Subject: Deep silicon etcher for 150 mm wafers

Hello,

We equip small MEMS lines and institutes, and need an inductively coupled plasma etcher that cuts deep, upright trenches into one masked 150 mm wafer at a time. We expect to sell 40 a year. Each should cost us no more than €180,000 to build.

An operator should load two wafers at once, without venting the process chamber, and be able to see both the wafers and the plasma. Nothing may touch a wafer's front. We need at least 1.5 µm of silicon a minute at 10 to 50 mTorr, a base pressure under 5e-6 mbar, and wafers below 100 °C, as the masks are resist.

Some customers will later dock the chamber to a transfer platform. Its wafer port must therefore be the SEMI E21 slit, 32 x 222 mm clear, with the wafer's underside travelling 1060 mm above the floor.

The whole machine, cables included, must stand within 1.7 m of width and 2.1 m of depth, under 1.8 m high, and weigh less than 800 kg. For wet cleaning, no part that is lifted out may exceed 25 kg.

The sites provide:
- 208 V three-phase, 25 A
- air at 6 bar, nitrogen, and water at 20 °C, 5 l/min in all, plus a small chiller
- SF6, C4F8, oxygen, argon and helium on 1/4 inch face-seal fittings
- two backing pumps behind the machine, KF40 and KF25, 160 mm above the floor
- a 50 mm exhaust duct

Electronics should be 19-inch units. We want an emergency stop within reach of the loading place and another at the electrical controls. Process gas must stop if the exhaust fails.

Please let us have your proposal.

Regards

---

**What the air pushes on**

The brief gives me a wafer plane at 1060 mm, a room to fit and a list of services. The main loads come from the atmosphere. On a lock lid sealed along 384 x 539 mm it is 0.207 m² x 101 kPa, about 21 kN. That closes the lid for me, so the latch only has to keep a vented lid on its ring.

**Two wafers, one slit**

A bought vacuum robot with a cassette would serve, but it would take a large share of €180,000. I use a carousel with two pockets and a single straight arm. The carousel is 344 mm across and turns in a 370 mm wide lock. It carries a wafer over the arm's blade and sinks 10 mm. The wafer starts 6 mm above the blade's pads, so the pocket's rim ends 3 mm under it.

The arm runs 430 mm on a profile rail, pulled by a toothed belt. Its stepper stands outside the vacuum: 1.2 N m on a 12.7 mm pulley radius gives 94 N. In the slit, 6 mm remain under the arm and 7 mm over the wafer. The tightest gap is inside the lock, where the lowered carousel passes 2 mm above the arm's beam.

The lid has an acrylic window 20 mm thick. With a plate factor of 0.41, 0.41 x 0.101 x (238/20)² gives about 6 MPa, below the 10 MPa or so usually allowed in acrylic under lasting load. Two gas springs pull 1000 N together on a 60 mm lever. Their 60 N m beats an estimated 47 N m of lid weight, so a freed lid starts to rise by itself. Fully open, 31 N m stand against an estimated 28. That is too close to promise that it stays up, so the lid must be weighed, and stronger springs fitted if need be.

**Raising the wafer to the plasma**

The chamber is 268 mm high. A fixed platen low enough for the slit would leave the wafer 102 mm below the chamber's top. I let the platen travel 80 mm, which brings the chuck's face to 22 mm below the top.

A sliding shaft seal would be cheaper but drags air in at each stroke, and the base pressure doesn't allow that. A welded bellows seals the platen instead. The lock has a small turbo pump of its own and needs less vacuum than the chamber, so its carousel shaft can run in sliding seals.

The bellows has air inside, which pushes the platen up: on a mean diameter of 131 mm that is 1365 N. I estimate up to 250 N more from the bellows' own stiffness. An 80 mm air cylinder with a 25 mm rod pulls π/4 x (80² − 25²) x 0.6 = 2720 N. A 63 mm bore with a 20 mm rod would pull 1680 N, hardly more than the load before friction. Two pilot-operated check valves hold the platen if air fails.

Three 2 mm alumina pins take the wafer off the blade. They lift it 29 mm above the chuck, 7 mm over the transfer plane.

**Holding and cooling without touching the front**

A clamp ring would press on the wafer's front, so the chuck is electrostatic. With ±2 kV behind 0.4 mm of alumina the pressure is ½ x 8.85e-12 x (9 x 2000/0.0004)² = 9 kPa. Over the 107 cm² of electrode left beside the gas grooves that makes about 95 N, if contact is perfect. Helium at 10 Torr, which carries the heat across, lifts with 24 N.

The electrode is two aluminium halves brazed round a water channel. If all 1.3 kW of RF ended there, 1 l/min would warm by 19 K. It sits on an alumina insulator, and twelve PEEK screws hold it, because steel ones would short it to the earthed base. Atmosphere and seals load each with 12 MPa, about an eighth of PEEK's strength; how far they slacken when warm is to be tested. This circuit goes to the chiller; coil, top plate and turbo share the house water.

**Source, gas and pumping**

The coil gets 1 kW and the platen 300 W, each at 13.56 MHz through its own motor-tuned matching unit. Plasma density and ion energy can then be set apart.

For the window between coil and plasma I compare a flat disc with a cylinder. A 12 mm disc over this bore would bend with about 25 MPa. A cylinder of 350 mm outside diameter and the same wall is squeezed with 0.101 x 169/12 = 1.4 MPa. It also leaves the top free for the gas inlet and for cleaning. Alumina it is, as fluorine plasma eats quartz.

I plan for 250 sccm of SF6, or 4.2 mbar l/s. A 1250 l/s turbo pump holds that at 3.4e-3 mbar, 2.5 mTorr, which leaves room for losses in the duct below 10 mTorr. A pendulum valve sets the pressure. Five gas lines stand in an exhausted box behind the source, and an exhaust switch shuts their valves.

**Standing it in the room**

With the rack behind the process unit, 1.70 m and 0.57 m add up to more than 2.1 m. So it stands beside it, with 34.5 units in one frame that reaches up to 1636 mm.

The chamber holds about 22 litres of metal: 60 kg in aluminium, 177 kg in stainless steel. Steel would take an estimated 700 kg machine past 800 kg. I choose 6061, hard anodised.

**Making forty a year**

At 40 a year, patterns for castings don't pay, and porous castings leak. Lock body, chamber and pump box are each cut from one block, with no weld to test. This asks for round corners: the slits are milled 226 mm wide, so that their 6 mm corners stay outside the valve's own rounded opening.

Frames are sawn tube, welded and powder coated. Panels are laser cut and most are folded, without tools of their own. Alumina pieces are fired and then ground where they seal or locate. Pumps, valves, generators, capacitors, flow controllers and the magnetic-fluid feedthrough are bought.

Assembly starts with the process frame and the platen's matching unit. The chamber goes on, the platen is lowered in, and its lift is built from beneath. Pump box, throttle and turbo follow, then the source from base to top plate, the coil's match and the gas box. The lock is built on its stand, and its line is clamped up. Panels and the rack come last.

**Against the brief**

- Two wafers per loading, chamber kept under vacuum, nothing on the front: met.
- View: met for the wafers, by the lock's window, which shows half or more of each from above. The plasma shows only as a glow, through the alumina behind the source cover's window and past the raised platen in the chamber's viewport; whether that is enough is to be tested.
- 1.5 µm a minute, upright walls, wafer under 100 °C: to be tested. Real contact on the chuck decides the last.
- Base pressure and 10 to 50 mTorr: to be tested; the pump's speed leaves room for the second, and leaks and outgassing decide the first.
- Port: met, 32 x 222 mm clear at 1060 mm.
- Size: met, 1.51 m wide, about 1.9 m deep with cables, 1.64 m high.
- Mass: about 700 kg by estimate, to be weighed.
- Cleaning lifts: met. The top plate has 6 litres of aluminium and weighs about 18 kg with its fittings; the cylinder weighs 10 kg.
- Power: met, 6000/(1.73 x 208) = 16.7 A with the phases evenly loaded. Heaters, pressure controller, computer and 24 V supply hang between two phases each; if all met on one, it would carry 9 + 11.3 = 20.3 A, still under the site's 25 A. The main breaker is for 20 A, so each phase's load must be worked out, and loads moved or the breaker enlarged if they come too near.
- Air: met at 6 bar. Water: planned at 3 l/min from the house and 1 from the chiller; flow to be tested.
- Gas, pump and exhaust connections, 19-inch units: met, with 1/4 inch face seals, KF40 and KF25 at 160 mm, a 50 mm spigot and 482.6 mm fronts.
- Emergency stops: met, one in the lock stand's front and one in the rack. Gas stop on lost exhaust: met by the interlock, to be proved on each machine.
- Cost: not costed; parts and assembly hours must be priced against the €180,000 before release. The carousel and belt arm, the tool-free sheet work and the bought units serve it.

Of the weak spots I accept only the last. The top plate comes off at 1.4 m. Lifted by hand at that height, 18 kg can hurt a back or fall, so a wheeled hoist for 50 kg goes with each machine, with a sling for the plate's two handles. It works from in front of the lock and is counterweighted, as the lock's stand leaves only 12 mm under it for legs. Its arm reaches 1.1 m, because the plate's middle lies 0.98 m behind the machine's front, and its hook rises to 1.8 m, 0.35 m over the handles. Before release it must be tried on a top plate. The source's four cover sheets, the window between them and the ring on top are screwed guards without switches. With the ring off, a slot 25 mm wide is open beside the top plate. The coil behind them can burn whoever runs it with one of them off, so before release each needs a switch that is proved to stop the RF. That need is missed. It is still to be worked out where the six switches sit, how their leads keep out of the coil's field, and where they join the RF interlock, as every socket of the junction boxes is taken. The model lacks both the hoist and these switches. Folded panels and the large milled blocks need deburring by hand before they are coated or cleaned.

design.py (build123d, millimetres) builds the pieces and their assembly, and ends with product, the parts list, where each made piece names the folder of its shop programs. Its other words: bodies: what moves as one, the first standing still; joins: how the copies of a body hold; joints: a tree, each at 0 in the pose drawn; stops: copies that meet at the end of a range; loops: pins that close a linkage; couples: gears, screws, belts and cables; springs: their two ends; order: each copy with the way it comes from, and how far; show: about six seconds of the product at work; yearly: how many are made in a year; spec: the ratings, loads, sizes and flows of such a product; drives: what moves each axis; tools: tool points with their payload; harnesses: wires and cables with their ends, holds and runs, cut to length. Part 1 of 11:

FILE: design.py
"""Inductively coupled deep silicon etcher for 150 mm wafers: carousel load lock, process module and electronics rack."""

from functools import cache
from itertools import cycle, groupby, pairwise
from math import atan2, copysign, cos, degrees, hypot, pi, radians, sin, sqrt, tan
from typing import NamedTuple

from build123d import *


# ======== Words that the sizes are written in ========
# A pair is a range from and to; a single number in its place reaches as far to both sides of 0.
# A spot is a place across an axis: (y, z) along x, (x, z) along y, (x, y) along z.

CUT = Mode.SUBTRACT
HERE = (Location(),)
WAY = {"+x": (1, 0, 0), "-x": (-1, 0, 0), "+y": (0, 1, 0), "-y": (0, -1, 0), "+z": (0, 0, 1), "-z": (0, 0, -1)}
ACROSS = {"+x": "+y", "-x": "-y", "+y": "-x", "-y": "+x", "+z": "+x", "-z": "+x"}
SIDES = (-1, 1)


def point(along, spot, level):
    u, v = spot
    return {"x": (level, u, v), "y": (u, level, v), "z": (u, v, level)}[along[-1]]


def facing(at, way, turn=0):
    """A frame whose z looks along way; its y is up where way is level."""
    return Location(Plane(at, WAY[ACROSS[way]], WAY[way])) * Rot(0, 0, turn)


def outward(side, x, y, z):
    return facing((side * x, y, z), "+x" if side > 0 else "-x")


def grid(us, vs):
    return [(u, v) for u in us for v in vs]


def corners(u, v, about=(0, 0)):
    return grid((about[0] - u, about[0] + u), (about[1] - v, about[1] + v))


def polar(r, angle):
    return r * cos(radians(angle)), r * sin(radians(angle))


def circle(r, n, start=0):
    return [polar(r, start + 360 * k / n) for k in range(n)]


def middle(pair):
    return (pair[0] + pair[1]) / 2


def extent(pair):
    return pair[1] - pair[0]


def stub_seal(kf):
    return Seal(Rot(180, 0, 0), 2, kf.bore + 5)


class Screws(NamedTuple):
    """Like screws that go in along way; their heads bear at level, and they pass grip before the thread takes them."""

    kind: str
    d: float
    length: float
    grip: float
    way: str
    level: float
    spots: list
    sink: float = 0
    frames: tuple = HERE
    stuff: str = "Stainless"

    @property
    def name(self):
        return f"{self.stuff} {HEADS[self.kind]} screw M{self.d}x{self.length}"

    def seats(self, frames=None):
        back = {"+": "-", "-": "+"}[self.way[0]] + self.way[1]
        return [frame * facing(point(self.way, spot, self.level), back) for frame in frames or self.frames for spot in self.spots]


class Seal(NamedTuple):
    """An O-ring in a groove of the face that frame looks out of: round, or a rectangle with corners of r."""

    frame: Location
    cord: float
    width: float
    height: float = 0
    r: float = 0

    def seats(self):
        return [self.frame * Pos(0, 0, -GROOVE_DEPTH * self.cord / 2)]


class Flange(NamedTuple):
    outside: float
    recess: float
    tube: float
    bore: float


class Stepper(NamedTuple):
    side: float
    length: float
    pilot: float
    pitch: float
    shaft: float
    out: float


class Ram(NamedTuple):
    """A compact air cylinder; out is how far its rod stands over the case when it is in."""

    bore: float
    stroke: float
    side: float
    length: float
    rod: float
    out: float
    rod_thread: float
    pitch: float
    thread: float

    @property
    def cap(self):
        return (self.length - self.stroke - 10) / 2

    @property
    def stud(self):
        """A large cylinder's rod ends in a stud of this length; a small one's is tapped."""
        return self.rod_thread if self.rod_thread > 12 else 0

    @property
    def sensor(self):
        return Pos(self.side / 2 - 1.7, 0, self.length / 2)

    @property
    def end_sensors(self):
        """Beside the piston at each end of a stroke that one sensor cannot span."""
        return [self.sensor * Pos(0, 0, side * self.stroke / 2) for side in SIDES]

    @property
    def ports(self):
        return [facing((0, self.side / 2, z), "+y") for z in (self.cap, self.length - self.cap)]


# ======== Sizes: standard parts ========
CAP, BUTTON, HEX = "ISO4762", "ISO7380", "ISO4017"
HEADS = {CAP: "cap", BUTTON: "button", HEX: "hexagon"}
PITCH = {3: 0.5, 4: 0.7, 5: 0.8, 6: 1, 8: 1.25, 10: 1.5, 12: 1.75, 16: 2, 20: 2.5}
CLEARANCE = {3: 3.4, 4: 4.5, 5: 5.5, 6: 6.6, 8: 9, 10: 11, 12: 13.5}
CAP_HEAD = {3: (5.5, 2.5), 4: (7, 3), 5: (8.5, 4), 6: (10, 5), 8: (13, 6), 10: (16, 8), 12: (18, 10)}  # across, key
BUTTON_HEAD = {3: (5.7, 2), 4: (7.6, 2.5), 5: (9.5, 3), 6: (10.5, 4), 8: (14, 5), 10: (17.5, 6)}
GROOVE_DEPTH, GROOVE_WIDTH = 0.75, 1.35  # of an O-ring's cord
DOWEL_GRIP = 0.02  # a hole that keeps a dowel pin is reamed so much under
BUSH_GRIP, BOND_GAP = 0.05, 0.05  # oversize of plain bushes and shaft seals; play for retaining compound round a ball bush
KF16, KF25, KF40 = Flange(30, 17.2, 20, 16), Flange(40, 26.2, 28, 24), Flange(55, 41.2, 44.45, 40)  # ISO 2861
KF_GAP = 3.9  # web of a KF or ISO centring ring
KF_LEG = {KF16: 40, KF25: 50, KF40: 65}  # axis to face of valves and tees
STUB_L, STUB_T, STUB_RIM = 40, 8, 18  # bolted port stubs
WELD_FLANGE_L, WELD_TEE_LEG, LINE_BELLOWS_L, INLINE_L, GATE_VALVE_L = 20, 30, 45, 85, 60
PAST_RING = Pos(0, 0, KF_GAP)
NEMA17, NEMA23 = Stepper(42.3, 40, 22, 31, 5, 20), Stepper(56.4, 56, 38.1, 47.14, 8, 21)
MOTOR_FLANGE = 5
COUPLING_L = 30
WAFER_D, WAFER_T, WAFER_FLAT = 150, 0.675, 57.5  # SEMI M1
WAFER_POCKET, FLAT_AT = WAFER_D + 1, sqrt(WAFER_D**2 - WAFER_FLAT**2) / 2
BOARD_T, STANDOFF_H, TIE_MOUNT_H = 1.6, 8, 5
SMALL_GROMMET, LARGE_GROMMET = 12, 40  # the holes that they line
CYLINDER_SENSOR_D, CHECK_VALVE_L, GLAND_OUT, FAN_CABLE_D = 4, 34, 36, 4.2
CHECK_BRANCH, CHECK_PILOT = (outward(side, 18, 0, 19) for side in SIDES)  # each check valve's inlet branches to the other's pilot
ELBOW_OUTLET, THERMOCOUPLE_LEAD = facing((0, 20, 22), "+y"), facing((0, 16, 19), "+y")

# ======== Sizes: the wafer's path ========
CAROUSEL_Y, CHAMBER_Y, PUMP_Y = 435, 955, 1360
TRANSFER_Z = 1060  # the wafer's underside on the blade
SLIT_Z, SLIT_W, SLIT_H = TRANSFER_Z - 8, 222, 32  # SEMI E21 slit for 200 mm, low
MILLED_SLIT_W = SLIT_W + 4  # its round corners stay clear of the standard opening
SLIT_BOLTS = grid((-103.5, -34.5, 34.5, 103.5), (-43, 43))
SLIT_RING = (3, 244, 54, 16)
SLIT_PINS, ADAPTER_DOWELS, SLIT_PIN_D, SLIT_PIN_HOLE = grid((-145, 145), [0]), grid((-176, 176), [0]), 6, 6.1  # they line the lock up with the chamber
SLIT_PIN_DEPTH, PIN_SLOT_PLAY = 9, 1  # the valve's second pin may lie so far either way in its slot

# ======== Sizes: panels of both stands and the rack ========
SHEET, LIGHT_SHEET, PANEL_FLANGE, PANEL_GAP = 2, 1.5, 25, 2
PEG_IN, PEG_PLAY = 15, 3.5  # panels stand over screw heads
KEEPER_W, KEEPER_T, KEEPER_L = 30, 4, 115
DROP_PROCESS, DROP_STAND, DROP_RACK = 40, 65, 102  # a latch's middle under its rail
LATCH_CUT, SLIDE_LATCH_CUT, PULL_CUT = (20, 45), (6, 9), (40, 15)

# ======== Sizes: lock stand; datum on the floor under its middle ========
STAND_W, STAND_D, STAND_H, STAND_LIFT = 640, 678, 943, 12
STAND_TUBE, STAND_WALL, STAND_TOP_T = 30, 3, 20
STAND = Pos(0, STAND_D / 2, 0)
STAND_POST = (STAND_W - STAND_TUBE) / 2, (STAND_D - STAND_TUBE) / 2
STAND_OPEN_X, STAND_OPEN_Y = STAND_W / 2 - STAND_TUBE, STAND_D / 2 - STAND_TUBE
STAND_OPEN_Z = STAND_LIFT + STAND_TUBE, STAND_H - STAND_TOP_T - STAND_TUBE
STAND_RAIL_Z = STAND_OPEN_Z[0] - STAND_TUBE / 2, STAND_OPEN_Z[1] + STAND_TUBE / 2
STAND_PANEL_Z = STAND_OPEN_Z[0], STAND_OPEN_Z[1] - PANEL_GAP
STAND_PEG_Y, STAND_LATCH_Y, STAND_LATCH_Z = 284, 230, STAND_OPEN_Z[1] - DROP_STAND
END_SCREW_Z, BACK_PANEL = (112, 812), facing((0, STAND_D, middle(STAND_PANEL_Z)), "+y")
STAND_CABLE_HOLES = (120, 100), (-150, 100)  # for air hoses and for cables
FOOT_PLATE, FOOT_PLATE_Z = 70, (22, 28)
FOOT_ANCHOR, FOOT_TURNS = (22, 22), (0, -90, 90, 180)  # an M10 floor anchor passes each plate's inner corner
STAND_FEET = corners(STAND_OPEN_X - FOOT_PLATE / 2, STAND_OPEN_Y - FOOT_PLATE / 2)
STOP_Z, STOP_BEZEL, STOP_MOUTH, STOP_FLOOR, STOP_DEPTH = 759, (67, 72), (54, 58), (40, 44), 26
STOP_HOLE, STOP_TRAVEL, STOP_BACK = 22.3, 5, 48
STOP_RECESS = facing((0, 0, STOP_Z), "-y")
STAND_TOP_SCREW = Screws(CAP, 5, 20, 14, "-z", STAND_H - 6, corners(STAND_POST[0], STAND_PEG_Y), 6)
STAND_PEG = Screws(CAP, 5, 12, 0, "-z", STAND_OPEN_Z[0], corners(STAND_POST[0], STAND_PEG_Y))
END_PANEL_SCREW = Screws(BUTTON, 4, 35, STAND_TUBE, "+x", -STAND_W / 2, grid((-STAND_POST[1], STAND_POST[1]), END_SCREW_Z), frames=(Rot(), Rot(0, 0, 180)))
STOP_RECESS_SCREW = Screws(BUTTON, 3, 8, 3, "-z", 3, grid([0], (-66, 66)))

# ======== Sizes: load lock; datum in its underside on the carousel's axis ========
LOCK = Pos(0, CAROUSEL_Y, STAND_H)
LOCK_X, LOCK_Y, LOCK_H, LID_T = 212, (-367, 245), 184, 27
LID_TOP = LOCK_H + LID_T
POCKET_X, POCKET_Y, POCKET_R, LOCK_FLOOR = 185, (-342, 183), 25, 40
LOCK_SLIT_Z, BLADE_TOP = SLIT_Z - STAND_H, TRANSFER_Z - STAND_H
SIDE_COVER, SIDE_COVER_T, SIDE_OPENING = (186, 54), 10, (156, 32)
SIDE_COVER_AT = outward(-1, LOCK_X, -24, 115)
HINGE, LID_SWING, HINGE_PIN, HINGE_PIN_L = (205, 200), 55, 8, 50
HINGE_FLOAT, LATCH_PLAY, LATCH_RAMP = 1, 0.8, (5, 1.5)  # the latch holds the lid 0.2 into its seal; freed, the vented lid opens by itself
HINGE_EYE = HINGE_PIN + HINGE_FLOAT + 0.1
LID_BACK, HINGE_BAR_Y, HINGE_LUG_X = 213, (220, 255), (172, 186)
TAIL_X, TAIL_UNDER, TAIL_END = (194, LOCK_X), 12, 273
TAIL_ROOM_X = TAIL_X[0] - 1.5
STRUT_X, STRUT_TOP, STRUT_FOOT = middle(TAIL_X), (265, HINGE[1] + 5), (272, -43)  # 60 N m against 47 of weight when shut, 31 against 28 when open
STRUT_L = hypot(STRUT_TOP[0] - STRUT_FOOT[0], STRUT_TOP[1] - STRUT_FOOT[1])
STRUT_LEAN = degrees(atan2(STRUT_FOOT[0] - STRUT_TOP[0], STRUT_TOP[1] - STRUT_FOOT[1]))
STRUT_PIN, STRUT_EYE, STRUT_TUBE = 6, 6, (12, 135)
WINDOW, WINDOW_Y, WINDOW_SUNK = (165, 131), 18, 15
WINDOW_T = 20  # under 1 bar the acrylic bears 6 MPa and sags 1
WINDOW_SEAT = LID_TOP - WINDOW_SUNK - WINDOW_T
WINDOW_LEDGE, WINDOW_FRAME_T, WINDOW_RIM = 16, 6, 20
LATCH_X, LATCH_PIVOT, LATCH_SWING = 27, (LOCK_Y[0] - 18, 127), 25
LATCH_BASE_T, LATCH_LUGS = 7.7, ((-33, -LATCH_X), (LATCH_X + 0.6, 44))
CATCH_OUT, CATCH_Z = 25, (186, 198)
LOCK_SCREW = Screws(CAP, 8, 35, STAND_TOP_T, "+z", -STAND_TOP_T, grid((-197, 197), (-335, 185)))
SIDE_COVER_SCREW = Screws(CAP, 6, 20, 4, "-z", 4, corners(174, 43), 6, (SIDE_COVER_AT,))
HINGE_BAR_SCREW = Screws(CAP, 6, 35, 21, "-z", LID_TOP - 6, grid((-178, -95, 95, 178), [233]), 6)
WINDOW_SCREW = Screws(CAP, 6, 35, WINDOW_T + WINDOW_FRAME_T, "-z", WINDOW_SEAT + WINDOW_T + WINDOW_FRAME_T, corners(150, 116, (0, WINDOW_Y)))
CATCH_SCREW = Screws(CAP, 4, 25, 17, "+y", LOCK_Y[0] - 17, grid((-16, 16), [middle(CATCH_Z)]), CATCH_OUT - 17)
LATCH_BRACKET_SCREW = Screws(CAP, 4, 12, 3.5, "+y", LOCK_Y[0] - 3.5, grid((-15, 15), [LATCH_PIVOT[1] + 4]), LATCH_BASE_T - 3.5)
LATCH_PIVOT_SCREW = Screws(CAP, 6, 90, 77, "+x", LATCH_LUGS[0][0], [LATCH_PIVOT])
LOCK_SLIT_SCREW = Screws(CAP, 8, 70, LOCK_Y[1] - POCKET_Y[1], "+y", POCKET_Y[1], SLIT_BOLTS, frames=(Pos(0, 0, LOCK_SLIT_Z),))
LID_SEAL = Seal(Pos(0, middle(POCKET_Y), LOCK_H), 4, 2 * POCKET_X + 14, extent(POCKET_Y) + 14, POCKET_R + 7)
WINDOW_SEAL = Seal(Pos(0, WINDOW_Y, WINDOW_SEAT), 6, 306, 238, 48)
SIDE_COVER_SEAL = Seal(SIDE_COVER_AT, 3, 328, 80, 28)
LOCK_SLIT_SEAL = Seal(facing((0, LOCK_Y[1], LOCK_SLIT_Z), "+y"), *SLIT_RING)._replace(height=105)  # round the bolts too, as their holes open into the vacuum
STRUT_BRACKET_T = 8
STRUT_BRACKET_SCREW = Screws(CAP, 6, 20, STRUT_BRACKET_T, "-y", STAND_D - CAROUSEL_Y + STRUT_BRACKET_T, grid((-17, 17), [-STAND_TOP_T / 2]), frames=tuple(Pos(side * STRUT_X, 0) for side in SIDES))
EARTH_STUD_AT = 0, 237
WAFER_SENSOR_AT, CAROUSEL_HOME_AT, ARM_HOME_AT, LID_SENSOR_AT = (0, -125), (80, -140), (-28, -270), (40, -270)  # they look up from the floor
LOCK_SENSORS = WAFER_SENSOR_AT, CAROUSEL_HOME_AT, ARM_HOME_AT, LID_SENSOR_AT
STAND_EARTH_AT = 250, 150
LOCK_EYE_BOLTS = grid((-160, 160), [-45])

# Carousel
CAROUSEL_D, CAROUSEL_T, STATION_R, CAROUSEL_DROP, MARK_DEPTH = 344, 5, 90, 10, 0.3
CAROUSEL_POCKET = WAFER_D + 0.6
CAROUSEL_Z, CAROUSEL_SHAFT, CAROUSEL_BUSH = BLADE_TOP + 2, 16, 22
HUB_FLANGE_D, HUB_FLANGE_T, HUB_D, HUB_L = 70, 10, 40, 60
YOKE_Z, LIFT_BASE_Z, LIFT_ROD_X, LIFT_RAM_Y, LIFT_ROD_D = (-114, -102), (-200, -190), 60, -52, 12
LIFT_PLATE, LIFT_TIE_Y = (80, (-74, 34)), 18
LIFT_BUSH = LIFT_ROD_D, 21, 30
LIFT_BUSH_SEAT = LIFT_BUSH[1] + BOND_GAP
LIFT_RODS = grid((-LIFT_ROD_X, LIFT_ROD_X), [0])
CAROUSEL_RAM = Ram(20, CAROUSEL_DROP, 36, 42, 10, 24, 5, 25.5, 4)
CAROUSEL_SCREW = Screws(CAP, 3, 12, CAROUSEL_T, "-z", CAROUSEL_Z + CAROUSEL_T, circle(11, 4, 45))
HUB_SCREW = Screws(CAP, 5, 20, HUB_FLANGE_T, "+z", -HUB_FLANGE_T, circle(28, 4, 45))
CAROUSEL_MOTOR_SCREW = Screws(CAP, 4, 12, MOTOR_FLANGE, "+z", YOKE_Z[0] - MOTOR_FLANGE, corners(NEMA23.pitch / 2, NEMA23.pitch / 2))
LIFT_BASE_SCREW = Screws(CAP, 6, 20, extent(LIFT_BASE_Z), "+z", LIFT_BASE_Z[0], LIFT_RODS)
CAROUSEL_CYLINDER_SCREW = Screws(CAP, 4, 16, extent(LIFT_BASE_Z), "+z", LIFT_BASE_Z[0], corners(CAROUSEL_RAM.pitch / 2, CAROUSEL_RAM.pitch / 2, (0, LIFT_RAM_Y)))
YOKE_SCREW = Screws(CAP, 5, 20, extent(YOKE_Z), "-z", YOKE_Z[1], [(0, LIFT_RAM_Y)])
HUB_SEAL = Seal(Location(), 3, 38)

# Transfer arm
ARM_STROKE = CHAMBER_Y - CAROUSEL_Y - STATION_R
RAIL_X, RAIL_Y, RAIL_W, RAIL_H = -60, (-330, 160), 15, 10
CARRIAGE_HOLES = 12.5, 12.5  # size 15 long carriage, 25 x 25
CARRIAGE_Y, CARRIAGE_TOP, BEAM_Z, WRIST_Y = -300, LOCK_FLOOR + 16, (BLADE_TOP - 18, BLADE_TOP - 10), (46, 66)
BELT_X, PULLEY_Y, BELT_Z, BELT_T = -135, (-324, 162), (82, 92), 1
BELT_PITCH, PULLEY_TEETH, PULLEY_D, IDLER_SLIDE_TOP = 2, 40, 25, LOCK_FLOOR + 13
BELT_BACK, BELT_CLAMP_Y = BELT_X + PULLEY_D / 2 + BELT_T, (-305, -289)
ARM_DRIVE, STOOL_END = Pos(BELT_X, PULLEY_Y[1], 0), -105
ARM_STOPS = grid([RAIL_X], (RAIL_Y[0] - 4, RAIL_Y[1] + 4))
RAIL_SCREW = Screws(CAP, 3, 12, 5.5, "-z", LOCK_FLOOR + 5.5, grid([RAIL_X], range(RAIL_Y[0] + 5, RAIL_Y[1], 80)), 4.5)
RISER_SCREW = Screws(CAP, 3, 12, 8, "-z", CARRIAGE_TOP + 8, corners(*CARRIAGE_HOLES, (RAIL_X, CARRIAGE_Y)), 35)
BLADE_SCREW = Screws(BUTTON, 4, 25, 5.5, "-z", BEAM_Z[0] + 5.5, corners(6, 17, (RAIL_X, CARRIAGE_Y)), 2.5)
BELT_CLAMP_SCREW = Screws(CAP, 3, 12, 5, "+x", BELT_BACK - 5, grid((BELT_CLAMP_Y[0] + 4, BELT_CLAMP_Y[1] - 4), [BELT_Z[0] - 5]))
IDLER_SCREW = Screws(BUTTON, 5, 10, 0, "-z", BELT_Z[1] + 2.1, [(BELT_X, PULLEY_Y[0])])
IDLER_SLIDE_SCREW = Screws(CAP, 5, 20, IDLER_SLIDE_TOP - LOCK_FLOOR, "-z", IDLER_SLIDE_TOP, grid([BELT_X], (PULLEY_Y[0] + 26, PULLEY_Y[0] + 46)))
STOOL_SCREW = Screws(CAP, 4, 70, 60, "+z", -60, circle(28, 4), 45, (ARM_DRIVE,))
ARM_MOTOR_SCREW = CAROUSEL_MOTOR_SCREW._replace(level=STOOL_END - MOTOR_FLANGE, frames=(ARM_DRIVE,))

# The lock's pumping
LOCK_LINE_X, LOCK_TURBO_Y, LINE_Z, LINE_END = 135, -265, 160, 1690
LOCK_OUTLET_X, DOGLEG_Y = 100, (1150, 1300)  # the line steps aside, so that both backing ports take their clamps
LOCK_TURBO_PORT, LOCK_GAUGE_PORT, VENT_PORT = (facing((LOCK_LINE_X, y, 0), "-z") for y in (LOCK_TURBO_Y, 40, 130))
ON_STUB, VENT_INLET = Pos(0, 0, STUB_L + KF_GAP), facing((30, 0, KF_LEG[KF16]), "+x")
LOCK_TURBO_D, LOCK_TURBO_L, LOCK_TURBO_OUTLET = 95, 150, facing((70, 0, 120), "+x")
LOCK_GATE, GATE_VALVE_REACH, INLINE_REACH = LOCK * LOCK_TURBO_PORT * ON_STUB, 125, 70
LOCK_TURBO = LOCK_GATE * Pos(0, 0, GATE_VALVE_L) * PAST_RING * Rot(0, 0, -90)
PAST_INLINE, PAST_WELD_FLANGE, PAST_BELLOWS = Pos(0, 0, INLINE_L) * PAST_RING, Pos(0, 0, WELD_FLANGE_L), Pos(0, 0, LINE_BELLOWS_L)
LOCK_BACKING_VALVE = LOCK_TURBO * LOCK_TURBO_OUTLET * PAST_RING
LOCK_TEE = Pos((LOCK_BACKING_VALVE * PAST_INLINE * PAST_WELD_FLANGE * Pos(0, 0, WELD_TEE_LEG)).position)
ROUGHING_PORT = facing((LOCK_LINE_X, LOCK_TEE.position.Y - CAROUSEL_Y, 0), "-z")  # the lock is roughed past its turbo, which runs on between two shut valves
ROUGHING_VALVE, UNDER_LOCK_TEE = LOCK * ROUGHING_PORT * ON_STUB, LOCK_TEE * facing((0, 0, -WELD_TEE_LEG), "-z")

# ======== Sizes: process stand; in the product's frame ========
FRAME_X, FRAME_Y, FRAME_TUBE, FRAME_WALL = 300, (760, 1640), 40, 3
BASE_RAIL_W, BASE_RAIL_Z = 80, (70, 110)
STEP_Y, FRAME_TOP, FRAME_LOW = 1205, 838, 738
POST_X = FRAME_X - PANEL_FLANGE - FRAME_TUBE / 2
POST_Y = FRAME_Y[0] + FRAME_TUBE / 2, STEP_Y - FRAME_TUBE / 2, FRAME_Y[1] - FRAME_TUBE / 2
PROCESS_PANEL_Y, PROCESS_LATCH, PULL_AT = (755, 1598), (1068, FRAME_TOP - FRAME_TUBE - DROP_PROCESS), (1493, 695)
JACK_X, JACK_Y, JACK_BUSH, JACK_NUT_H = 282, (1122, 1555), 28, 10
FRONT_FEET = grid((-155, 155), [POST_Y[0]])  # they carry the chamber's end of the frame; their bushes' welds are dressed flush
BRACKET, BRACKET_T, BRACKET_RIB_T, BRACKET_H = (62, 50), 10, 8, 58
ANCHOR_D, ANCHORS = 12, grid((-4, 38), (-28, 28))  # the site's floor anchors
LUG_EYE, LEVELLING = 10, 6  # a lug's screw over its foot, and how far it moves each way in its slot
BRACKET_AT, LUG_Y, LUG_H = (326, 28), (-10, BRACKET[1] - 4), 38  # a bracket's y counts from its jack, a lug's from its bracket
BRACKETS = [Pos(side * BRACKET_AT[0], y + BRACKET_AT[1], 0) * Rot(0, 0, 90 - 90 * side) for side in SIDES for y in JACK_Y]
BRACKET_BACK_X, LUG_Z = FRAME_X - BRACKET_RIB_T - BRACKET_AT[0], BASE_RAIL_Z[0] - LUG_H / 2
LUGS = [outward(side, FRAME_X, y + BRACKET_AT[1] + middle(LUG_Y), LUG_Z) for side in SIDES for y in JACK_Y]
DUCT, DUCT_Z, DUCT_CAP_T = (30, 45), (76, 759), 8
DUCT_FIXINGS, DUCT_CAGE_Z, DUCT_BOLT_Z, DUCT_CLIP_Z = (-22, 22), extent(DUCT_Z) - 50, extent(DUCT_Z) - 155, 40  # for cage nuts, bolts and clips
DUCT_AT = -FRAME_X - DUCT[0], FRAME_Y[1] - FRAME_TUBE + DUCT[1]
SERVICE_RAIL_X, SERVICE_RAIL_Y, SERVICE_RAIL_Z = 260, (1295, 1570), (772, 822)
BED_X, BED_BAR_T, BED_BAR_H, BEARER_W, BEARER_H, BEARER_Y = 254, 16, 46, 60, 34, 130
BED = Pos(0, CHAMBER_Y, FRAME_TOP)
BED_DOWELS, BED_DOWEL_OUT = grid((-BEARER_Y + 17, BEARER_Y + 17), [BEARER_H - 12]), 14
REAR_PANEL = facing((0, FRAME_Y[1], 0), "+y")
JUNCTION, JUNCTION_AT = (55, 15, 24), outward(1, FRAME_TUBE / 2 - POST_X, STEP_Y + 60, FRAME_LOW - FRAME_TUBE / 2)
JUNCTION_PORTS = [facing((16 * (k - 2.5), JUNCTION[1], JUNCTION[2] / 2), "+y") for k in range(6)]
LACING_D, LACING_L, LACING_AT = 8, 440, ((FRAME_Y[0] + 2, 560), (POST_Y[1] - 3, 450), (POST_Y[1] - 3, 310))
LACING_X = FRAME_TUBE / 2 - POST_X + LACING_D / 2
CROSSBAR, CROSSBAR_AT = (POST_X, 10, 4), Pos(0, STEP_Y + 10, 540)
GAP_GUARD_W, GAP_GUARD_T = 75, 3  # between the stands, to keep hands from the platen's lift
LOCK_JUNCTION_AT = facing((0, STAND_D - SHEET, 640), "-y")
RIGHT_JUNCTION_AT = outward(-1, FRAME_TUBE / 2 - POST_X, STEP_Y + 60, FRAME_LOW - FRAME_TUBE / 2 + 12)
PLATEN_JUNCTION_AT = outward(-1, FRAME_TUBE / 2 - POST_X, POST_Y[0], 640) * Rot(0, 0, 90)
JUNCTIONS = JUNCTION_AT, LOCK_JUNCTION_AT, RIGHT_JUNCTION_AT, PLATEN_JUNCTION_AT
PANEL_SWITCH_Z, PANEL_SWITCH_D, PANEL_SWITCH_L = 610, 12, 72  # through the middle posts
FRAME_EARTH_X = 150
CABLE_HOLES = (170, 636), (30, 552)  # in the rear panel
ISLAND_AT, REGULATORS_AT, WATER_AT = (90, 300), grid((170, 30), [190]), (-150, 250)  # on the rear panel; regulators for air and nitrogen
ISLAND_STATIONS = [10.5 * (k - 10.5) for k in range(22)]
WATER_MANIFOLD, GALLERIES, GALLERY_D, SITE_PORT_X = (65, 30, 30), grid((-15, 15), [-15]), 9, 46  # return and flow
RETURN_PORTS, FLOW_PORTS = (grid([start + 24 * k for k in range(4)], [y]) for start, (y, _) in zip((-54, -42), GALLERIES))
SITE_PORTS = [(SITE_PORT_X, y) for y, _ in GALLERIES] + [RETURN_PORTS[0], FLOW_PORTS[0]]  # site water, and the platen's own chiller
FLOW_SWITCH_L = 62
MODULE_SOCKETS, MODULE_CUT, MODULE_SOCKET_H, MODULE_INSERT = grid((-50, -115), [600]), (17.5, 56), 28, 8  # signals and heaters; size 24B
PROCESS_PEG = Screws(CAP, 5, 12, 0, "-z", BASE_RAIL_Z[1], grid((PEG_IN - FRAME_X, FRAME_X - PEG_IN), (850, 1450)))
LUG_SCREW = Screws(CAP, 8, 16, BRACKET_RIB_T, "+z", -2 * BRACKET_RIB_T, [(0, LUG_EYE - LUG_H / 2)])
BEARER_SCREW = Screws(BUTTON, 10, 35, BED_BAR_T, "+x", -BED_X - BED_BAR_T, grid((-BEARER_Y - 17, BEARER_Y - 17), [BEARER_H - 12]), frames=(Rot(), Pos(0, -34, 0) * Rot(0, 0, 180)))
UPPER_RAIL_Y = FRAME_Y[0], STEP_Y
BED_SCREW = Screws(CAP, 8, 16, FRAME_WALL, "+z", -FRAME_WALL, corners(BED_X + BED_BAR_T / 2, 50, (0, middle(UPPER_RAIL_Y) - CHAMBER_Y)), FRAME_TUBE - FRAME_WALL)
JUNCTION_SCREW = Screws(BUTTON, 4, 35, JUNCTION[2], "-z", JUNCTION[2], grid((-50, 50), [-6]))
REAR_PANEL_SCREW = Screws(BUTTON, 5, 10, SHEET, "-z", SHEET, grid((-POST_X, POST_X), (150, 404, 658)))
VALVE_ISLAND_SCREW = Screws(BUTTON, 4, 8, SHEET, "-z", SHEET, corners(110, 25, ISLAND_AT))
REGULATOR_SCREW = Screws(BUTTON, 4, 8, SHEET, "-z", SHEET, grid((-14, 14), [0]), frames=tuple(Pos(*spot) for spot in REGULATORS_AT))
WATER_MANIFOLD_SCREW = Screws(BUTTON, 5, 10, SHEET, "-z", SHEET, grid((WATER_AT[0] - 26, WATER_AT[0] + 26), [WATER_AT[1]]))
MODULE_SOCKET_SCREW = Screws(BUTTON, 4, 8, 4, "-z", 4, corners(16, 65), frames=tuple(Pos(*spot, SHEET) for spot in MODULE_SOCKETS))

# ======== Sizes: chamber; datum in its underside on its axis ========
CHAMBER_Z, CHAMBER_H = FRAME_TOP + BEARER_H, 268
CHAMBER = Pos(0, CHAMBER_Y, CHAMBER_Z)
CHAMBER_X, CHAMBER_FRONT, CHAMBER_BACK, NECK_X, NECK_BACK = 213, -205, 161, 170, 255
CHAMBER_BORE, CHAMBER_FLOOR, FLOOR_HOLE = 360, 25, 114
PUMP_DUCT_X, PUMP_DUCT_Z, PUMP_DUCT_R = 120, (112, 244), 22
CHAMBER_SLIT_Z = SLIT_Z - CHAMBER_Z
SLIT_VALVE_W, SLIT_VALVE_T, SLIT_VALVE_Z, SLIT_VALVE_LOW, SLIT_STROKE = 326, 50, (-93, 56), -270, 42
SLIT_VALVE = Pos(0, CAROUSEL_Y + LOCK_Y[1], SLIT_Z)
ADAPTER, ADAPTER_T = SLIT_VALVE * Pos(0, SLIT_VALVE_T, 0), 20
VIEWPORT, VIEWPORT_D, VIEW_BORE, VIEW_GLASS = outward(-1, CHAMBER_X, 0, TRANSFER_Z - CHAMBER_Z), 84, 40, (54, 8)
GAUGE_Y = 225
PENNING_PASSAGE_X, PASSAGE_D = -95, 18.5  # a plugged bore joins the lowest port to the chamber
MANOMETER_PORT, PIRANI_PORT, PENNING_PORT = (outward(-1, NECK_X, GAUGE_Y, z) for z in (230, 155, 57))
BYPASS_PORT = facing((30, 196, 0), "-z")
ON_INLINE = ON_STUB * PAST_INLINE
HEATERS, HEATER_D, HEATER_L = grid((-196, 196), [-80]) + grid((-148, 148), [185]), 9.5, 100  # each draws out downward past the frame
HEATER_THREAD, CUT_OUT_AT, WALL_THERMOCOUPLE_AT = 12, (-90, 215), (105, 235)
CHAMBER_EARTH_AT, EYE_BOLTS = (190, 60), ((-180, -170), (145, 205))
CHAMBER_OUTLINE = [(side * x, *rest) for side in SIDES for x, *rest in [(CHAMBER_X, CHAMBER_FRONT), (CHAMBER_X, CHAMBER_BACK), (NECK_X, CHAMBER_BACK, 20), (NECK_X, NECK_BACK)][::side]]
VIEW_WASHER_T, VIEW_WASHER_SQUEEZE = 1.5, 0.3
CHAMBER_SCREW = Screws(CAP, 10, 35, 16, "+z", -16, corners(185, BEARER_Y), BEARER_H - 16)
CHAMBER_COVER_SCREW = Screws(BUTTON, 5, 10, SHEET, "+x", -CHAMBER_X - SHEET, grid([148], (44, 112, 180, 248)) + [(-190, 248)])
FAR_COVER_SCREW = CHAMBER_COVER_SCREW._replace(way="-x", level=CHAMBER_X + SHEET)
VIEWPORT_SCREW = Screws(CAP, 4, 25, 12, "-z", 12, circle(35, 3, 20), frames=(VIEWPORT,))
SLIT_VALVE_SCREW = Screws(CAP, 8, 16, 8, "-y", 8, SLIT_BOLTS, 12)
ADAPTER_SCREW = Screws(CAP, 8, 35, ADAPTER_T, "+y", 0, corners(176, 43))
CHAMBER_SEAL = Seal(Pos(0, 0, CHAMBER_H), 5, CHAMBER_BORE + 18)
VIEWPORT_SEAL = stub_seal(KF40)._replace(frame=VIEWPORT)
VALVE_SEAL = Seal(facing((0, 0, 0), "-y"), *SLIT_RING)
ADAPTER_SEAL = Seal(facing((0, ADAPTER_T, 0), "+y"), *SLIT_RING)

# Platen and its lifts
PLATEN_STROKE, PIN_STROKE = 80, 30
WELD_LIP_T, WELD_LIP_H = 0.5, 2  # a bellows' end diaphragm is welded to such a lip
PLATEN_D, PLATEN_HOLE, PLATEN_BASE_Z = 220, 80, (100, 115)
BELLOWS_FLANGE_D, BELLOWS_FLANGE_Z = 180, (CHAMBER_FLOOR, 40)
BELLOWS_D, BELLOWS_Z = (112, 150), (BELLOWS_FLANGE_Z[1] + WELD_LIP_H, PLATEN_BASE_Z[0] - WELD_LIP_H)
BELLOWS_PLY, BELLOWS_FOLDS, BELLOWS_FREE = 0.3, 44, 120  # edge-welded pairs of diaphragms; the air is inside, so they are stiff against squirm and the can guides them
DARK_SPACE, SHIELD_D = 2, PLATEN_D + 6  # no plasma burns in so narrow a gap
INSULATOR_D, INSULATOR_Z = PLATEN_D - 2 * DARK_SPACE, (PLATEN_BASE_Z[1], 130)
ELECTRODE_D, ELECTRODE_SEAM, ELECTRODE_STEP, ELECTRODE_TOP = INSULATOR_D, 147, 154, 160
SHIELD_Z = CHAMBER_FLOOR + 5, ELECTRODE_STEP - 1  # its skirt hangs round the bellows
CHUCK_D, CHUCK_SEAM, CHUCK_TOP = WAFER_D - 4, 165.6, 166  # 2 kV through 0.4 of alumina hold the wafer with 95 N against 24 N of helium
CHUCK_FLAT, RING_LEAD_IN = 67, 1.5  # the wafer's flat overhangs the chuck's; the edge ring centres a wafer that is 2 off
FOIL_D, FOIL_T, FOIL_GAP, HELIUM_HOLE, HELIUM_GROOVE = 2 * CHUCK_FLAT - 6, 0.2, 5, 1.5, 0.1
PINS, PIN_D, PIN_HOLE, PIN_SUNK = circle(15, 3), 2, 2.5, 1
SERVICE_R, COOLANT_ANGLES, COOLANT_TUBE_D, SOCKET_TOP = 33, (60, 120), 8, 142  # water, helium, RF and clamping voltage rise on one circle
COOLANT_TUBES, CONTACTS, CONTACT_D, CONTACT_FOOT = [polar(SERVICE_R, a) for a in COOLANT_ANGLES], [polar(SERVICE_R, a) for a in (30, -30)], 6, -56
HELIUM_AT, FEED_AT, FEED_D, FEED_FOOT = (SERVICE_R, 0), (-SERVICE_R, 0), 8, -122
CHANNEL_R, CHANNEL_W, CHANNEL_H, CHANNEL_TURN = (48, 63), 8, 6, 140
SCREEN_BORE, SCREEN_HALF, SCREEN_TOP, FEED_JACK = 18, 13, 25, facing((-SERVICE_R, -28, -110), "-y")  # 18 round 8 makes a 50 ohm line
STEM_D, STEM_END, SPIDER_Z = 52, 40, (104, 110)
PIN_LIFT, SPIDER_FLOOR = PIN_STROKE - PIN_SUNK, SPIDER_Z[0] - PIN_SUNK - 1
PIN_FLANGE_HOLE, PIN_FLANGE_Z = 7, (34, STEM_END)
PIN_BELLOWS_D, PIN_BELLOWS_Z, PIN_LINK_Z = (9, 20), (-26, PIN_FLANGE_Z[0] - WELD_LIP_H), (PIN_SUNK - 66, -36)
PIN_BELLOWS_PLY, PIN_BELLOWS_FOLDS, PIN_BELLOWS_FREE = 0.08, 70, 54
PILLARS, PILLAR_D = circle(47, 3, 30), 12
CAN_D, CAN_FLOOR_Z, CAN_SWEEP = 110, (-53, -50), (170.2, 529.8)  # the earthed can round all that is live carries the RF back to the feed's screen
CAN_WINDOWS, CAN_WINDOW_TOP = ((42, 138), (200, 272), (292, 378)), -58  # in degrees; hoses and cables pass under the can's floor
RF_BREAK_D, RF_BREAK_Z = 14, (CONTACT_FOOT, 14)
CROSSHEAD_Z, PLATEN_FOOT_Z, PLATEN_ROD_D = (-155, -135), (-210, -190), 20
PLATEN_RODS, PLATEN_BUSH, PLATEN_PLATE = grid((-110, 110), [0]), (PLATEN_ROD_D, 32, 42), (135, 60)
PLATEN_BUSH_SEAT = PLATEN_BUSH[1] + BOND_GAP
PLATEN_STUD, PLATEN_STUD_HOLE = 10, 16
PLATEN_RAM = Ram(80, PLATEN_STROKE, 98, 135, 25, CROSSHEAD_Z[0] - PLATEN_FOOT_Z[0], 16, 77, 10)
PIN_RAM = Ram(20, PIN_STROKE, 36, 62, 10, 7, 5, 25.5, 4)
CHUCK_SUPPLY, CHUCK_SUPPLY_AT, CROSSHEAD_TIES = (25, 12, 24), Pos(62, -40, CROSSHEAD_Z[1]), ((-22, 81), (22, 81), (76, 81), (110, -52))
CROSSHEAD_Y, CAN_Z = (-58, 88), (CROSSHEAD_Z[1], PLATEN_BASE_Z[0])
BELLOWS_SCREW = Screws(CAP, 6, 35, CHAMBER_FLOOR, "+z", 0, circle(64, 6))
ELECTRODE_SCREW = Screws(CAP, 6, 40, INSULATOR_Z[1] - PLATEN_BASE_Z[0], "+z", PLATEN_BASE_Z[0], circle(47, 12, 15), stuff="PEEK")  # atmosphere and seals load each with 12 MPa
SHIELD_SCREW = Screws(BUTTON, 4, 8, 3, "-x", PLATEN_D / 2 + 3, [(0, middle(PLATEN_BASE_Z))], frames=tuple(Rot(0, 0, a) for a in (0, 90, 180, 270)))
PIN_FLANGE_SCREW = Screws(CAP, 4, 16, extent(PIN_FLANGE_Z), "+z", PIN_FLANGE_Z[0], circle(20, 4, 45))
SPIDER_PIVOT_D, SPIDER_STUD, SPIDER_STUD_L = 4, 3, 7  # the spider swivels, so that its pins stay in their holes while the stem is screwed home
PILLAR_SCREW = Screws(CAP, 6, 20, 10, "+z", CROSSHEAD_Z[1] - 10, PILLARS, extent(CROSSHEAD_Z) - 10)
PIN_CYLINDER_SCREW = Screws(CAP, 4, 16, 9, "+z", CROSSHEAD_Z[1] - 9, corners(PIN_RAM.pitch / 2, PIN_RAM.pitch / 2), extent(CROSSHEAD_Z) - 9)
FEED_SCREEN_SCREW = Screws(CAP, 4, 25, 14, "+z", CROSSHEAD_Z[1] - 14, grid((FEED_AT[0] - 8, FEED_AT[0] + 8), [-16]), extent(CROSSHEAD_Z) - 14)
FEED_SCREW = Screws(CAP, 4, 12, 1.5, "+z", FEED_FOOT - 1.5, [FEED_AT])  # its tip clamps the jack's pin
CHUCK_SUPPLY_SCREW = Screws(BUTTON, 3, 8, 2, "-z", 2, grid((-30, 30), [0]), frames=(CHUCK_SUPPLY_AT,))
PLATEN_FOOT_SCREW = Screws(CAP, 10, 35, extent(PLATEN_FOOT_Z), "+z", PLATEN_FOOT_Z[0], PLATEN_RODS)
PLATEN_CYLINDER_SCREW = Screws(CAP, 10, 35, extent(PLATEN_FOOT_Z), "-z", PLATEN_FOOT_Z[1], corners(PLATEN_RAM.pitch / 2, PLATEN_RAM.pitch / 2))
BELLOWS_SEAL = Seal(Pos(0, 0, CHAMBER_FLOOR), 4, 156)
INSULATOR_SEAL = Seal(Pos(0, 0, PLATEN_BASE_Z[1]), 3, 130)
ELECTRODE_SEAL = INSULATOR_SEAL._replace(frame=facing((0, 0, INSULATOR_Z[1]), "-z"))
STEM_SEAL = stub_seal(KF40)._replace(frame=Pos(0, 0, ELECTRODE_SEAM))
PIN_FLANGE_SEAL = stub_seal(KF16)._replace(frame=facing((0, 0, STEM_END), "-z"))

# ======== Sizes: pumping; datum in the pump box's underside on the turbo's axis ========
SOURCE_Z, PUMP_Z = CHAMBER_Z + CHAMBER_H, 890
PUMP = Pos(0, PUMP_Y, PUMP_Z)
PUMP_NECK_D, PUMP_NECK_TOP = 226, 72
PUMP_BOX_X, PUMP_BOX_Y, PUMP_FLANGE_T = 145, (CHAMBER_Y + NECK_BACK - PUMP_Y, 145), 20
MAT, MAT_Y, DUMP_INLET = (110, 85), -15, outward(1, PUMP_BOX_X, 108, 130)  # the helium behind the wafer is dumped into the pump box
ISO_OUTSIDE, ISO_RECESS, ISO_DEPTH, ISO_BORE, ISO_T = 285, 213, 4.5, 200, 16  # ISO 1609, ISO-F200
ISO200 = Flange(ISO_OUTSIDE, ISO_RECESS, PUMP_NECK_D, ISO_RECESS - 5)
ISO_CORD, ISO_OUTER_RING = 5.3, (226, 246)  # the outer ring takes the bolts' load
THROTTLE_T, THROTTLE_PIVOT, THROTTLE_SWING = 80, (70, 177), 73
THROTTLE = PUMP * Pos(0, 0, -KF_GAP - THROTTLE_T)
THROTTLE_PARK = tuple((Pos(*THROTTLE_PIVOT) * Rot(0, 0, -THROTTLE_SWING) * Pos(-THROTTLE_PIVOT[0], -THROTTLE_PIVOT[1])).position)[:2]
TURBO_L, TURBO_OUTLET, TURBO_WATER = 400, facing((148, 0, 272), "+x"), grid((60, 30), [-70])
TURBO_BLADES, TURBO_STAGE, BLADE_ANGLES = 12, 36, (40, 35, 30, 25, 20)  # steep at the inlet for speed, flat at the outlet for compression
TURBO = THROTTLE * Pos(0, 0, -KF_GAP) * Rot(180, 0, 0)
BACKING_VALVE = Pos((TURBO * TURBO_OUTLET).position) * Rot(0, 0, 180) * Pos(-KF_GAP - KF_LEG[KF40], 0, -KF_LEG[KF40])
TEE = Pos(BACKING_VALVE.position) * Pos(0, 0, -KF_GAP - KF_LEG[KF40])
TEE_BRANCH, TEE_FOOT = facing((0, -KF_LEG[KF25], 0), "-y"), facing((0, 0, -KF_LEG[KF40]), "-z")
BYPASS_VALVE = CHAMBER * BYPASS_PORT * ON_STUB
FORELINE_X = 190
FORELINE_ENDS = TEE * TEE_FOOT * PAST_RING, facing((FORELINE_X, LINE_END, LINE_Z), "-y")
BYPASS_ENDS = BYPASS_VALVE * facing((KF_LEG[KF25], 0, KF_LEG[KF25]), "+x") * PAST_RING, TEE * TEE_BRANCH * PAST_RING
LOCK_LINE_ENDS = ROUGHING_VALVE * PAST_INLINE, facing((LOCK_OUTLET_X, LINE_END, LINE_Z), "-y"), LOCK_BACKING_VALVE * PAST_INLINE
LOCK_LINE_START = (UNDER_LOCK_TEE * PAST_BELLOWS).position
CRADLE, CRADLE_X, CRADLE_CAP = Pos(0, POST_Y[2], LINE_Z), (68, 219), 32
CRADLE_SCREW = Screws(CAP, 6, 90, LINE_Z + CRADLE_CAP - BASE_RAIL_Z[1], "-z", CRADLE_CAP, grid((77, 159), [0]), LINE_Z - BASE_RAIL_Z[1] - CRADLE_CAP)
PUMP_BOX_SCREW = Screws(CAP, 8, 35, PUMP_FLANGE_T, "-y", NECK_BACK + PUMP_FLANGE_T, grid((-157, 157), (104, 192, 257)))
ISO_BOLTS = circle(130, 12, 15)
TURBO_SCREW = Screws(CAP, 10, 35, ISO_T + KF_GAP, "+z", -ISO_T - THROTTLE_T - 2 * KF_GAP, ISO_BOLTS)
THROTTLE_SCREW = Screws(HEX, 10, 35, ISO_T + KF_GAP, "-z", ISO_T, ISO_BOLTS)  # torqued from the side with a ring spanner
DUCT_SEAL = Seal(facing((0, NECK_BACK, middle(PUMP_DUCT_Z)), "+y"), 4, 2 * PUMP_DUCT_X + 18, extent(PUMP_DUCT_Z) + 18, PUMP_DUCT_R + 9)

# ======== Sizes: source; datum in the chamber's top face on its axis ========
SOURCE = Pos(0, CHAMBER_Y, SOURCE_Z)
COVER_R, COVER_FLAT, FLAT_T, FLAT_X = 282, 262, 12, 126
SOURCE_BASE_T, COVER_TOP, COVER_RING_T = 23, 228, 5
QUARTERS = tuple(Rot(0, 0, a) for a in (0, 90, 180, 270))
SHEET_ARC = 22.2  # a curved sheet reaches so far each way from a diagonal
CERAMIC_D, CERAMIC_Z = (326, 350), (18, 218)
TOP_PLATE_R, TOP_PLATE_Z = 242, (CERAMIC_Z[1], 250)

WATER_R, WATER_LID_T, WATER_ANGLES = 190, 6, (-24, -6)
WATER_PORTS, THERMOCOUPLE_AT = [polar(WATER_R, a) for a in WATER_ANGLES], (160, 5)
COIL_R, COIL_Z, COIL_TUBE, COIL_LEAD_X, COIL_BEND, COIL_GRIP, COIL_END = 190, 125, 10, 25, 20, 20, 368
POSTS = tuple(Rot(0, 0, 45) * quarter for quarter in QUARTERS)
COIL_POST_X, COIL_CAP_T = (180, 220), 20
SHOWER_D, SHOWER_T, SOURCE_SPIGOT, SOURCE_SPIGOT_D = 130, 8, 3, CHAMBER_BORE - 0.4
FAN_AT, FAN_PLATE, FAN_PLATE_T, FAN_D, FAN_L, FAN_BORE, GUARD_T, SCREEN_HOLE = (15, 132), 97, 15, 184, 55, 160, 4, 12
FANS = tuple(outward(side, COVER_FLAT, *FAN_AT) for side in SIDES)
SIGHT, SIGHT_FRAME, SIGHT_T, SIGHT_OPENING, SIGHT_GLASS = facing((0, -COVER_FLAT, 127), "-y"), 65, 14, 52, 56
HANDLE_X, HANDLE_Y, HANDLE_L, HANDLE_H = 66, -40, 240, 56
HANDLES = Pos(HANDLE_X, HANDLE_Y, TOP_PLATE_Z[1]), Pos(-HANDLE_X, HANDLE_Y, TOP_PLATE_Z[1]) * Rot(0, 0, 180)
INLET_Y, INLET_H, INLET_AXIS, SWITCH_Y = (-128, 22), 20, 12, -110
SWITCH_LEAD = facing((0, 10, 31), "+y")
COVER_GLAND = Rot(0, 0, 34) * facing((0, -COVER_R - SHEET, 195), "-y")
BASE_GLAND = facing((230, -128, 0), "-z")  # the right fan's feed
SOURCE_SCREW = Screws(CAP, 8, 35, 14, "-z", 14, corners(188, 105), SOURCE_BASE_T - 14)
FLAT_SCREW = Screws(CAP, 5, 20, 10, "+z", SOURCE_BASE_T - 10, grid((-70, 70), [FLAT_T / 2 - COVER_FLAT]), SOURCE_BASE_T - 10, QUARTERS)
COVER_RING_SCREW = Screws(CAP, 4, 12, COVER_RING_T, "-z", COVER_TOP + COVER_RING_T, FLAT_SCREW.spots, frames=QUARTERS)
TOP_PLATE_SCREW = Screws(CAP, 5, 12, COVER_RING_T, "-z", COVER_TOP + COVER_RING_T, circle(TOP_PLATE_R + 7, 16, 11.25))
SHEET_EDGE_SEATS = [Rot(0, 0, a) * Pos(0, 0, z) for a in (-20.7, 20.7) for z in (45, 125, 205)]
SHEET_FOOT_SEATS = [Rot(0, 0, a) * Pos(0, 0, SOURCE_BASE_T + 7) for a in (-8, 8)]
COVER_SHEET_SCREW = Screws(BUTTON, 4, 8, SHEET, "-x", COVER_R + SHEET, [(0, 0)], frames=tuple(post * seat for post in POSTS for seat in SHEET_EDGE_SEATS + SHEET_FOOT_SEATS))
COIL_POST_SCREW = Screws(CAP, 6, 35, 16, "+z", SOURCE_BASE_T - 16, [(207, 0)], SOURCE_BASE_T - 16, POSTS)
COIL_CAP_SCREW = Screws(CAP, 6, 40, COIL_CAP_T, "-z", COIL_Z + COIL_TUBE / 2 + COIL_CAP_T, [(207, 0)], frames=POSTS, stuff="PEEK")
SHOWERHEAD_SCREW = Screws(CAP, 4, 12, 3, "+z", TOP_PLATE_Z[0] - 3, circle(58, 3), SHOWER_T - 3, stuff="Vented anodised")
FAN_PLATE_SCREW = Screws(BUTTON, 4, 25, FAN_PLATE_T, "-z", FAN_PLATE_T, corners(82, 86), frames=FANS)
FAN_SCREW = Screws(CAP, 4, 70, FAN_L + GUARD_T, "-z", FAN_PLATE_T + FAN_L + GUARD_T, circle(87, 4), frames=FANS)
SIGHT_SCREW = Screws(BUTTON, 3, 20, SIGHT_T, "-z", SIGHT_T, corners(60, 60), frames=(SIGHT,))
TOP_HANDLE_SCREW = Screws(CAP, 6, 20, 8, "-z", 8, grid([24], (10 - HANDLE_L / 2, HANDLE_L / 2 - 10)), HANDLE_H, HANDLES)
INLET_SCREW = Screws(CAP, 4, 25, 15, "-z", TOP_PLATE_Z[1] + 15, grid((-13, 13), (-60, 8)), INLET_H - 15)
LOWER_CERAMIC_SEAL = Seal(Pos(0, 0, CERAMIC_Z[0]), 4, middle(CERAMIC_D))
UPPER_CERAMIC_SEAL = Seal(facing((0, 0, CERAMIC_Z[1]), "-z"), 4, middle(CERAMIC_D))
INLET_SEAL = Seal(Pos(0, 0, TOP_PLATE_Z[1]), 2, 13)

# ======== Sizes: matching units; datum at the foot of the outlet wall; inside ========
MATCH_X, MATCH_D, MATCH_H, MATCH_T = 170, 288, 235, 3
MATCH_TAB, MATCH_TAB_Y = (8, 26), (15, MATCH_D / 2, MATCH_D - 15)
MATCH_FEET_Y = 30, 258
MATCHES = SOURCE * Pos(0, COVER_FLAT, 0), Pos(-60, POST_Y[0] - MATCH_FEET_Y[0], BASE_RAIL_Z[1])
SILL_Y = POST_Y[0], POST_Y[0] + extent(MATCH_FEET_Y), POST_Y[2]
CAPACITORS, LOAD_CAPACITOR_D, CAPACITOR_D, CAPACITOR_Y = grid((-80, 80), [COIL_Z]), 75, 55, (84, 199)  # 4000 pF in shunt match a load of 0.2 ohm
CLAMP_X, CLAMP_BOSS_D, CLAMP_SLIT, CLAMP_SLIT_END = (8, 94), 20, 2, 46
CLAMP_TURNS = Pos(), Pos(0, 0, 2 * COIL_Z) * Rot(0, 180, 0)  # turned over, the same clamp takes the coil's other end
COIL_ELBOW_OUTLET = facing((0, 24, 8), "+y")
COIL_CLAMP_Y, COIL_CLAMP_H, MOTOR_WALL_Y, BULKHEAD_H = (46, 66), 12, 241, 30
STRAP_T, JACK_AT, JACK_PIN, COIL_SEAT = 2, (251, 175), 3, COIL_TUBE + 0.1
N_THREAD, N_PITCH, N_PLUG_L = 15.88, 1.058, 34  # type N, 5/8-24
MATCH_INLET = outward(-1, MATCH_X, *JACK_AT)
MATCH_BOARD, MATCH_BOARD_AT = (50, 35), Pos(70, 150, MATCH_T)
MATCH_VENTS = grid(range(100, 161, 12), [55]) + grid(range(148, 209, 12), [160])  # in the side wall, where no drip from a hose falls in
MATCH_GROMMETS, SENSOR_T = [outward(1, MATCH_X, *spot) for spot in ((96, 205), (118, 188), (200, 60), (200, 90))], 11  # water in and out, the control cable and the cover switch's
COVER_SWITCH, COVER_SWITCH_AT, SWITCH_PLUNGER = (14, 8, 10), outward(1, MATCH_X - MATCH_T, 225, MATCH_H - 10), 2
SERIES_WIRE, SERIES_R, SERIES_PITCH, SERIES_TURNS, SERIES_LEGS = 4, 14, 6, 9, (16, 40)  # 0.9 uH, as the platen is a capacitive load
SERIES_X, SERIES_Z = COIL_LEAD_X - SERIES_TURNS * SERIES_PITCH, COIL_Z
SERIES_COIL_AT = Pos(SERIES_X, COIL_CLAMP_Y[1] - 2 - SERIES_LEGS[1], SERIES_Z + SERIES_R) * Rot(0, 90, 0)
OUTLET_JACK = facing((SERIES_X - (SERIES_WIRE + JACK_PIN) / 2, -MATCH_T, SERIES_Z), "-y")
BOTH_WALLS = Rot(), Pos(0, 0, 2 * COIL_Z) * Rot(0, 180, 0)
MATCH_FOOT_SCREW = Screws(BUTTON, 6, 10, MATCH_T, "-z", MATCH_T, grid((-125, 125), MATCH_FEET_Y))
MATCH_LID_SCREW = Screws(BUTTON, 4, 8, MATCH_T, "-z", MATCH_H + MATCH_T, grid((-151, 151), MATCH_TAB_Y))
CAPACITOR_WALL_SCREW = Screws(CAP, 5, 20, MATCH_T, "+x", -MATCH_X, grid([(COIL_CLAMP_Y[1] + CAPACITOR_Y[0]) / 2], (COIL_Z - 18, COIL_Z + 18)), frames=BOTH_WALLS)
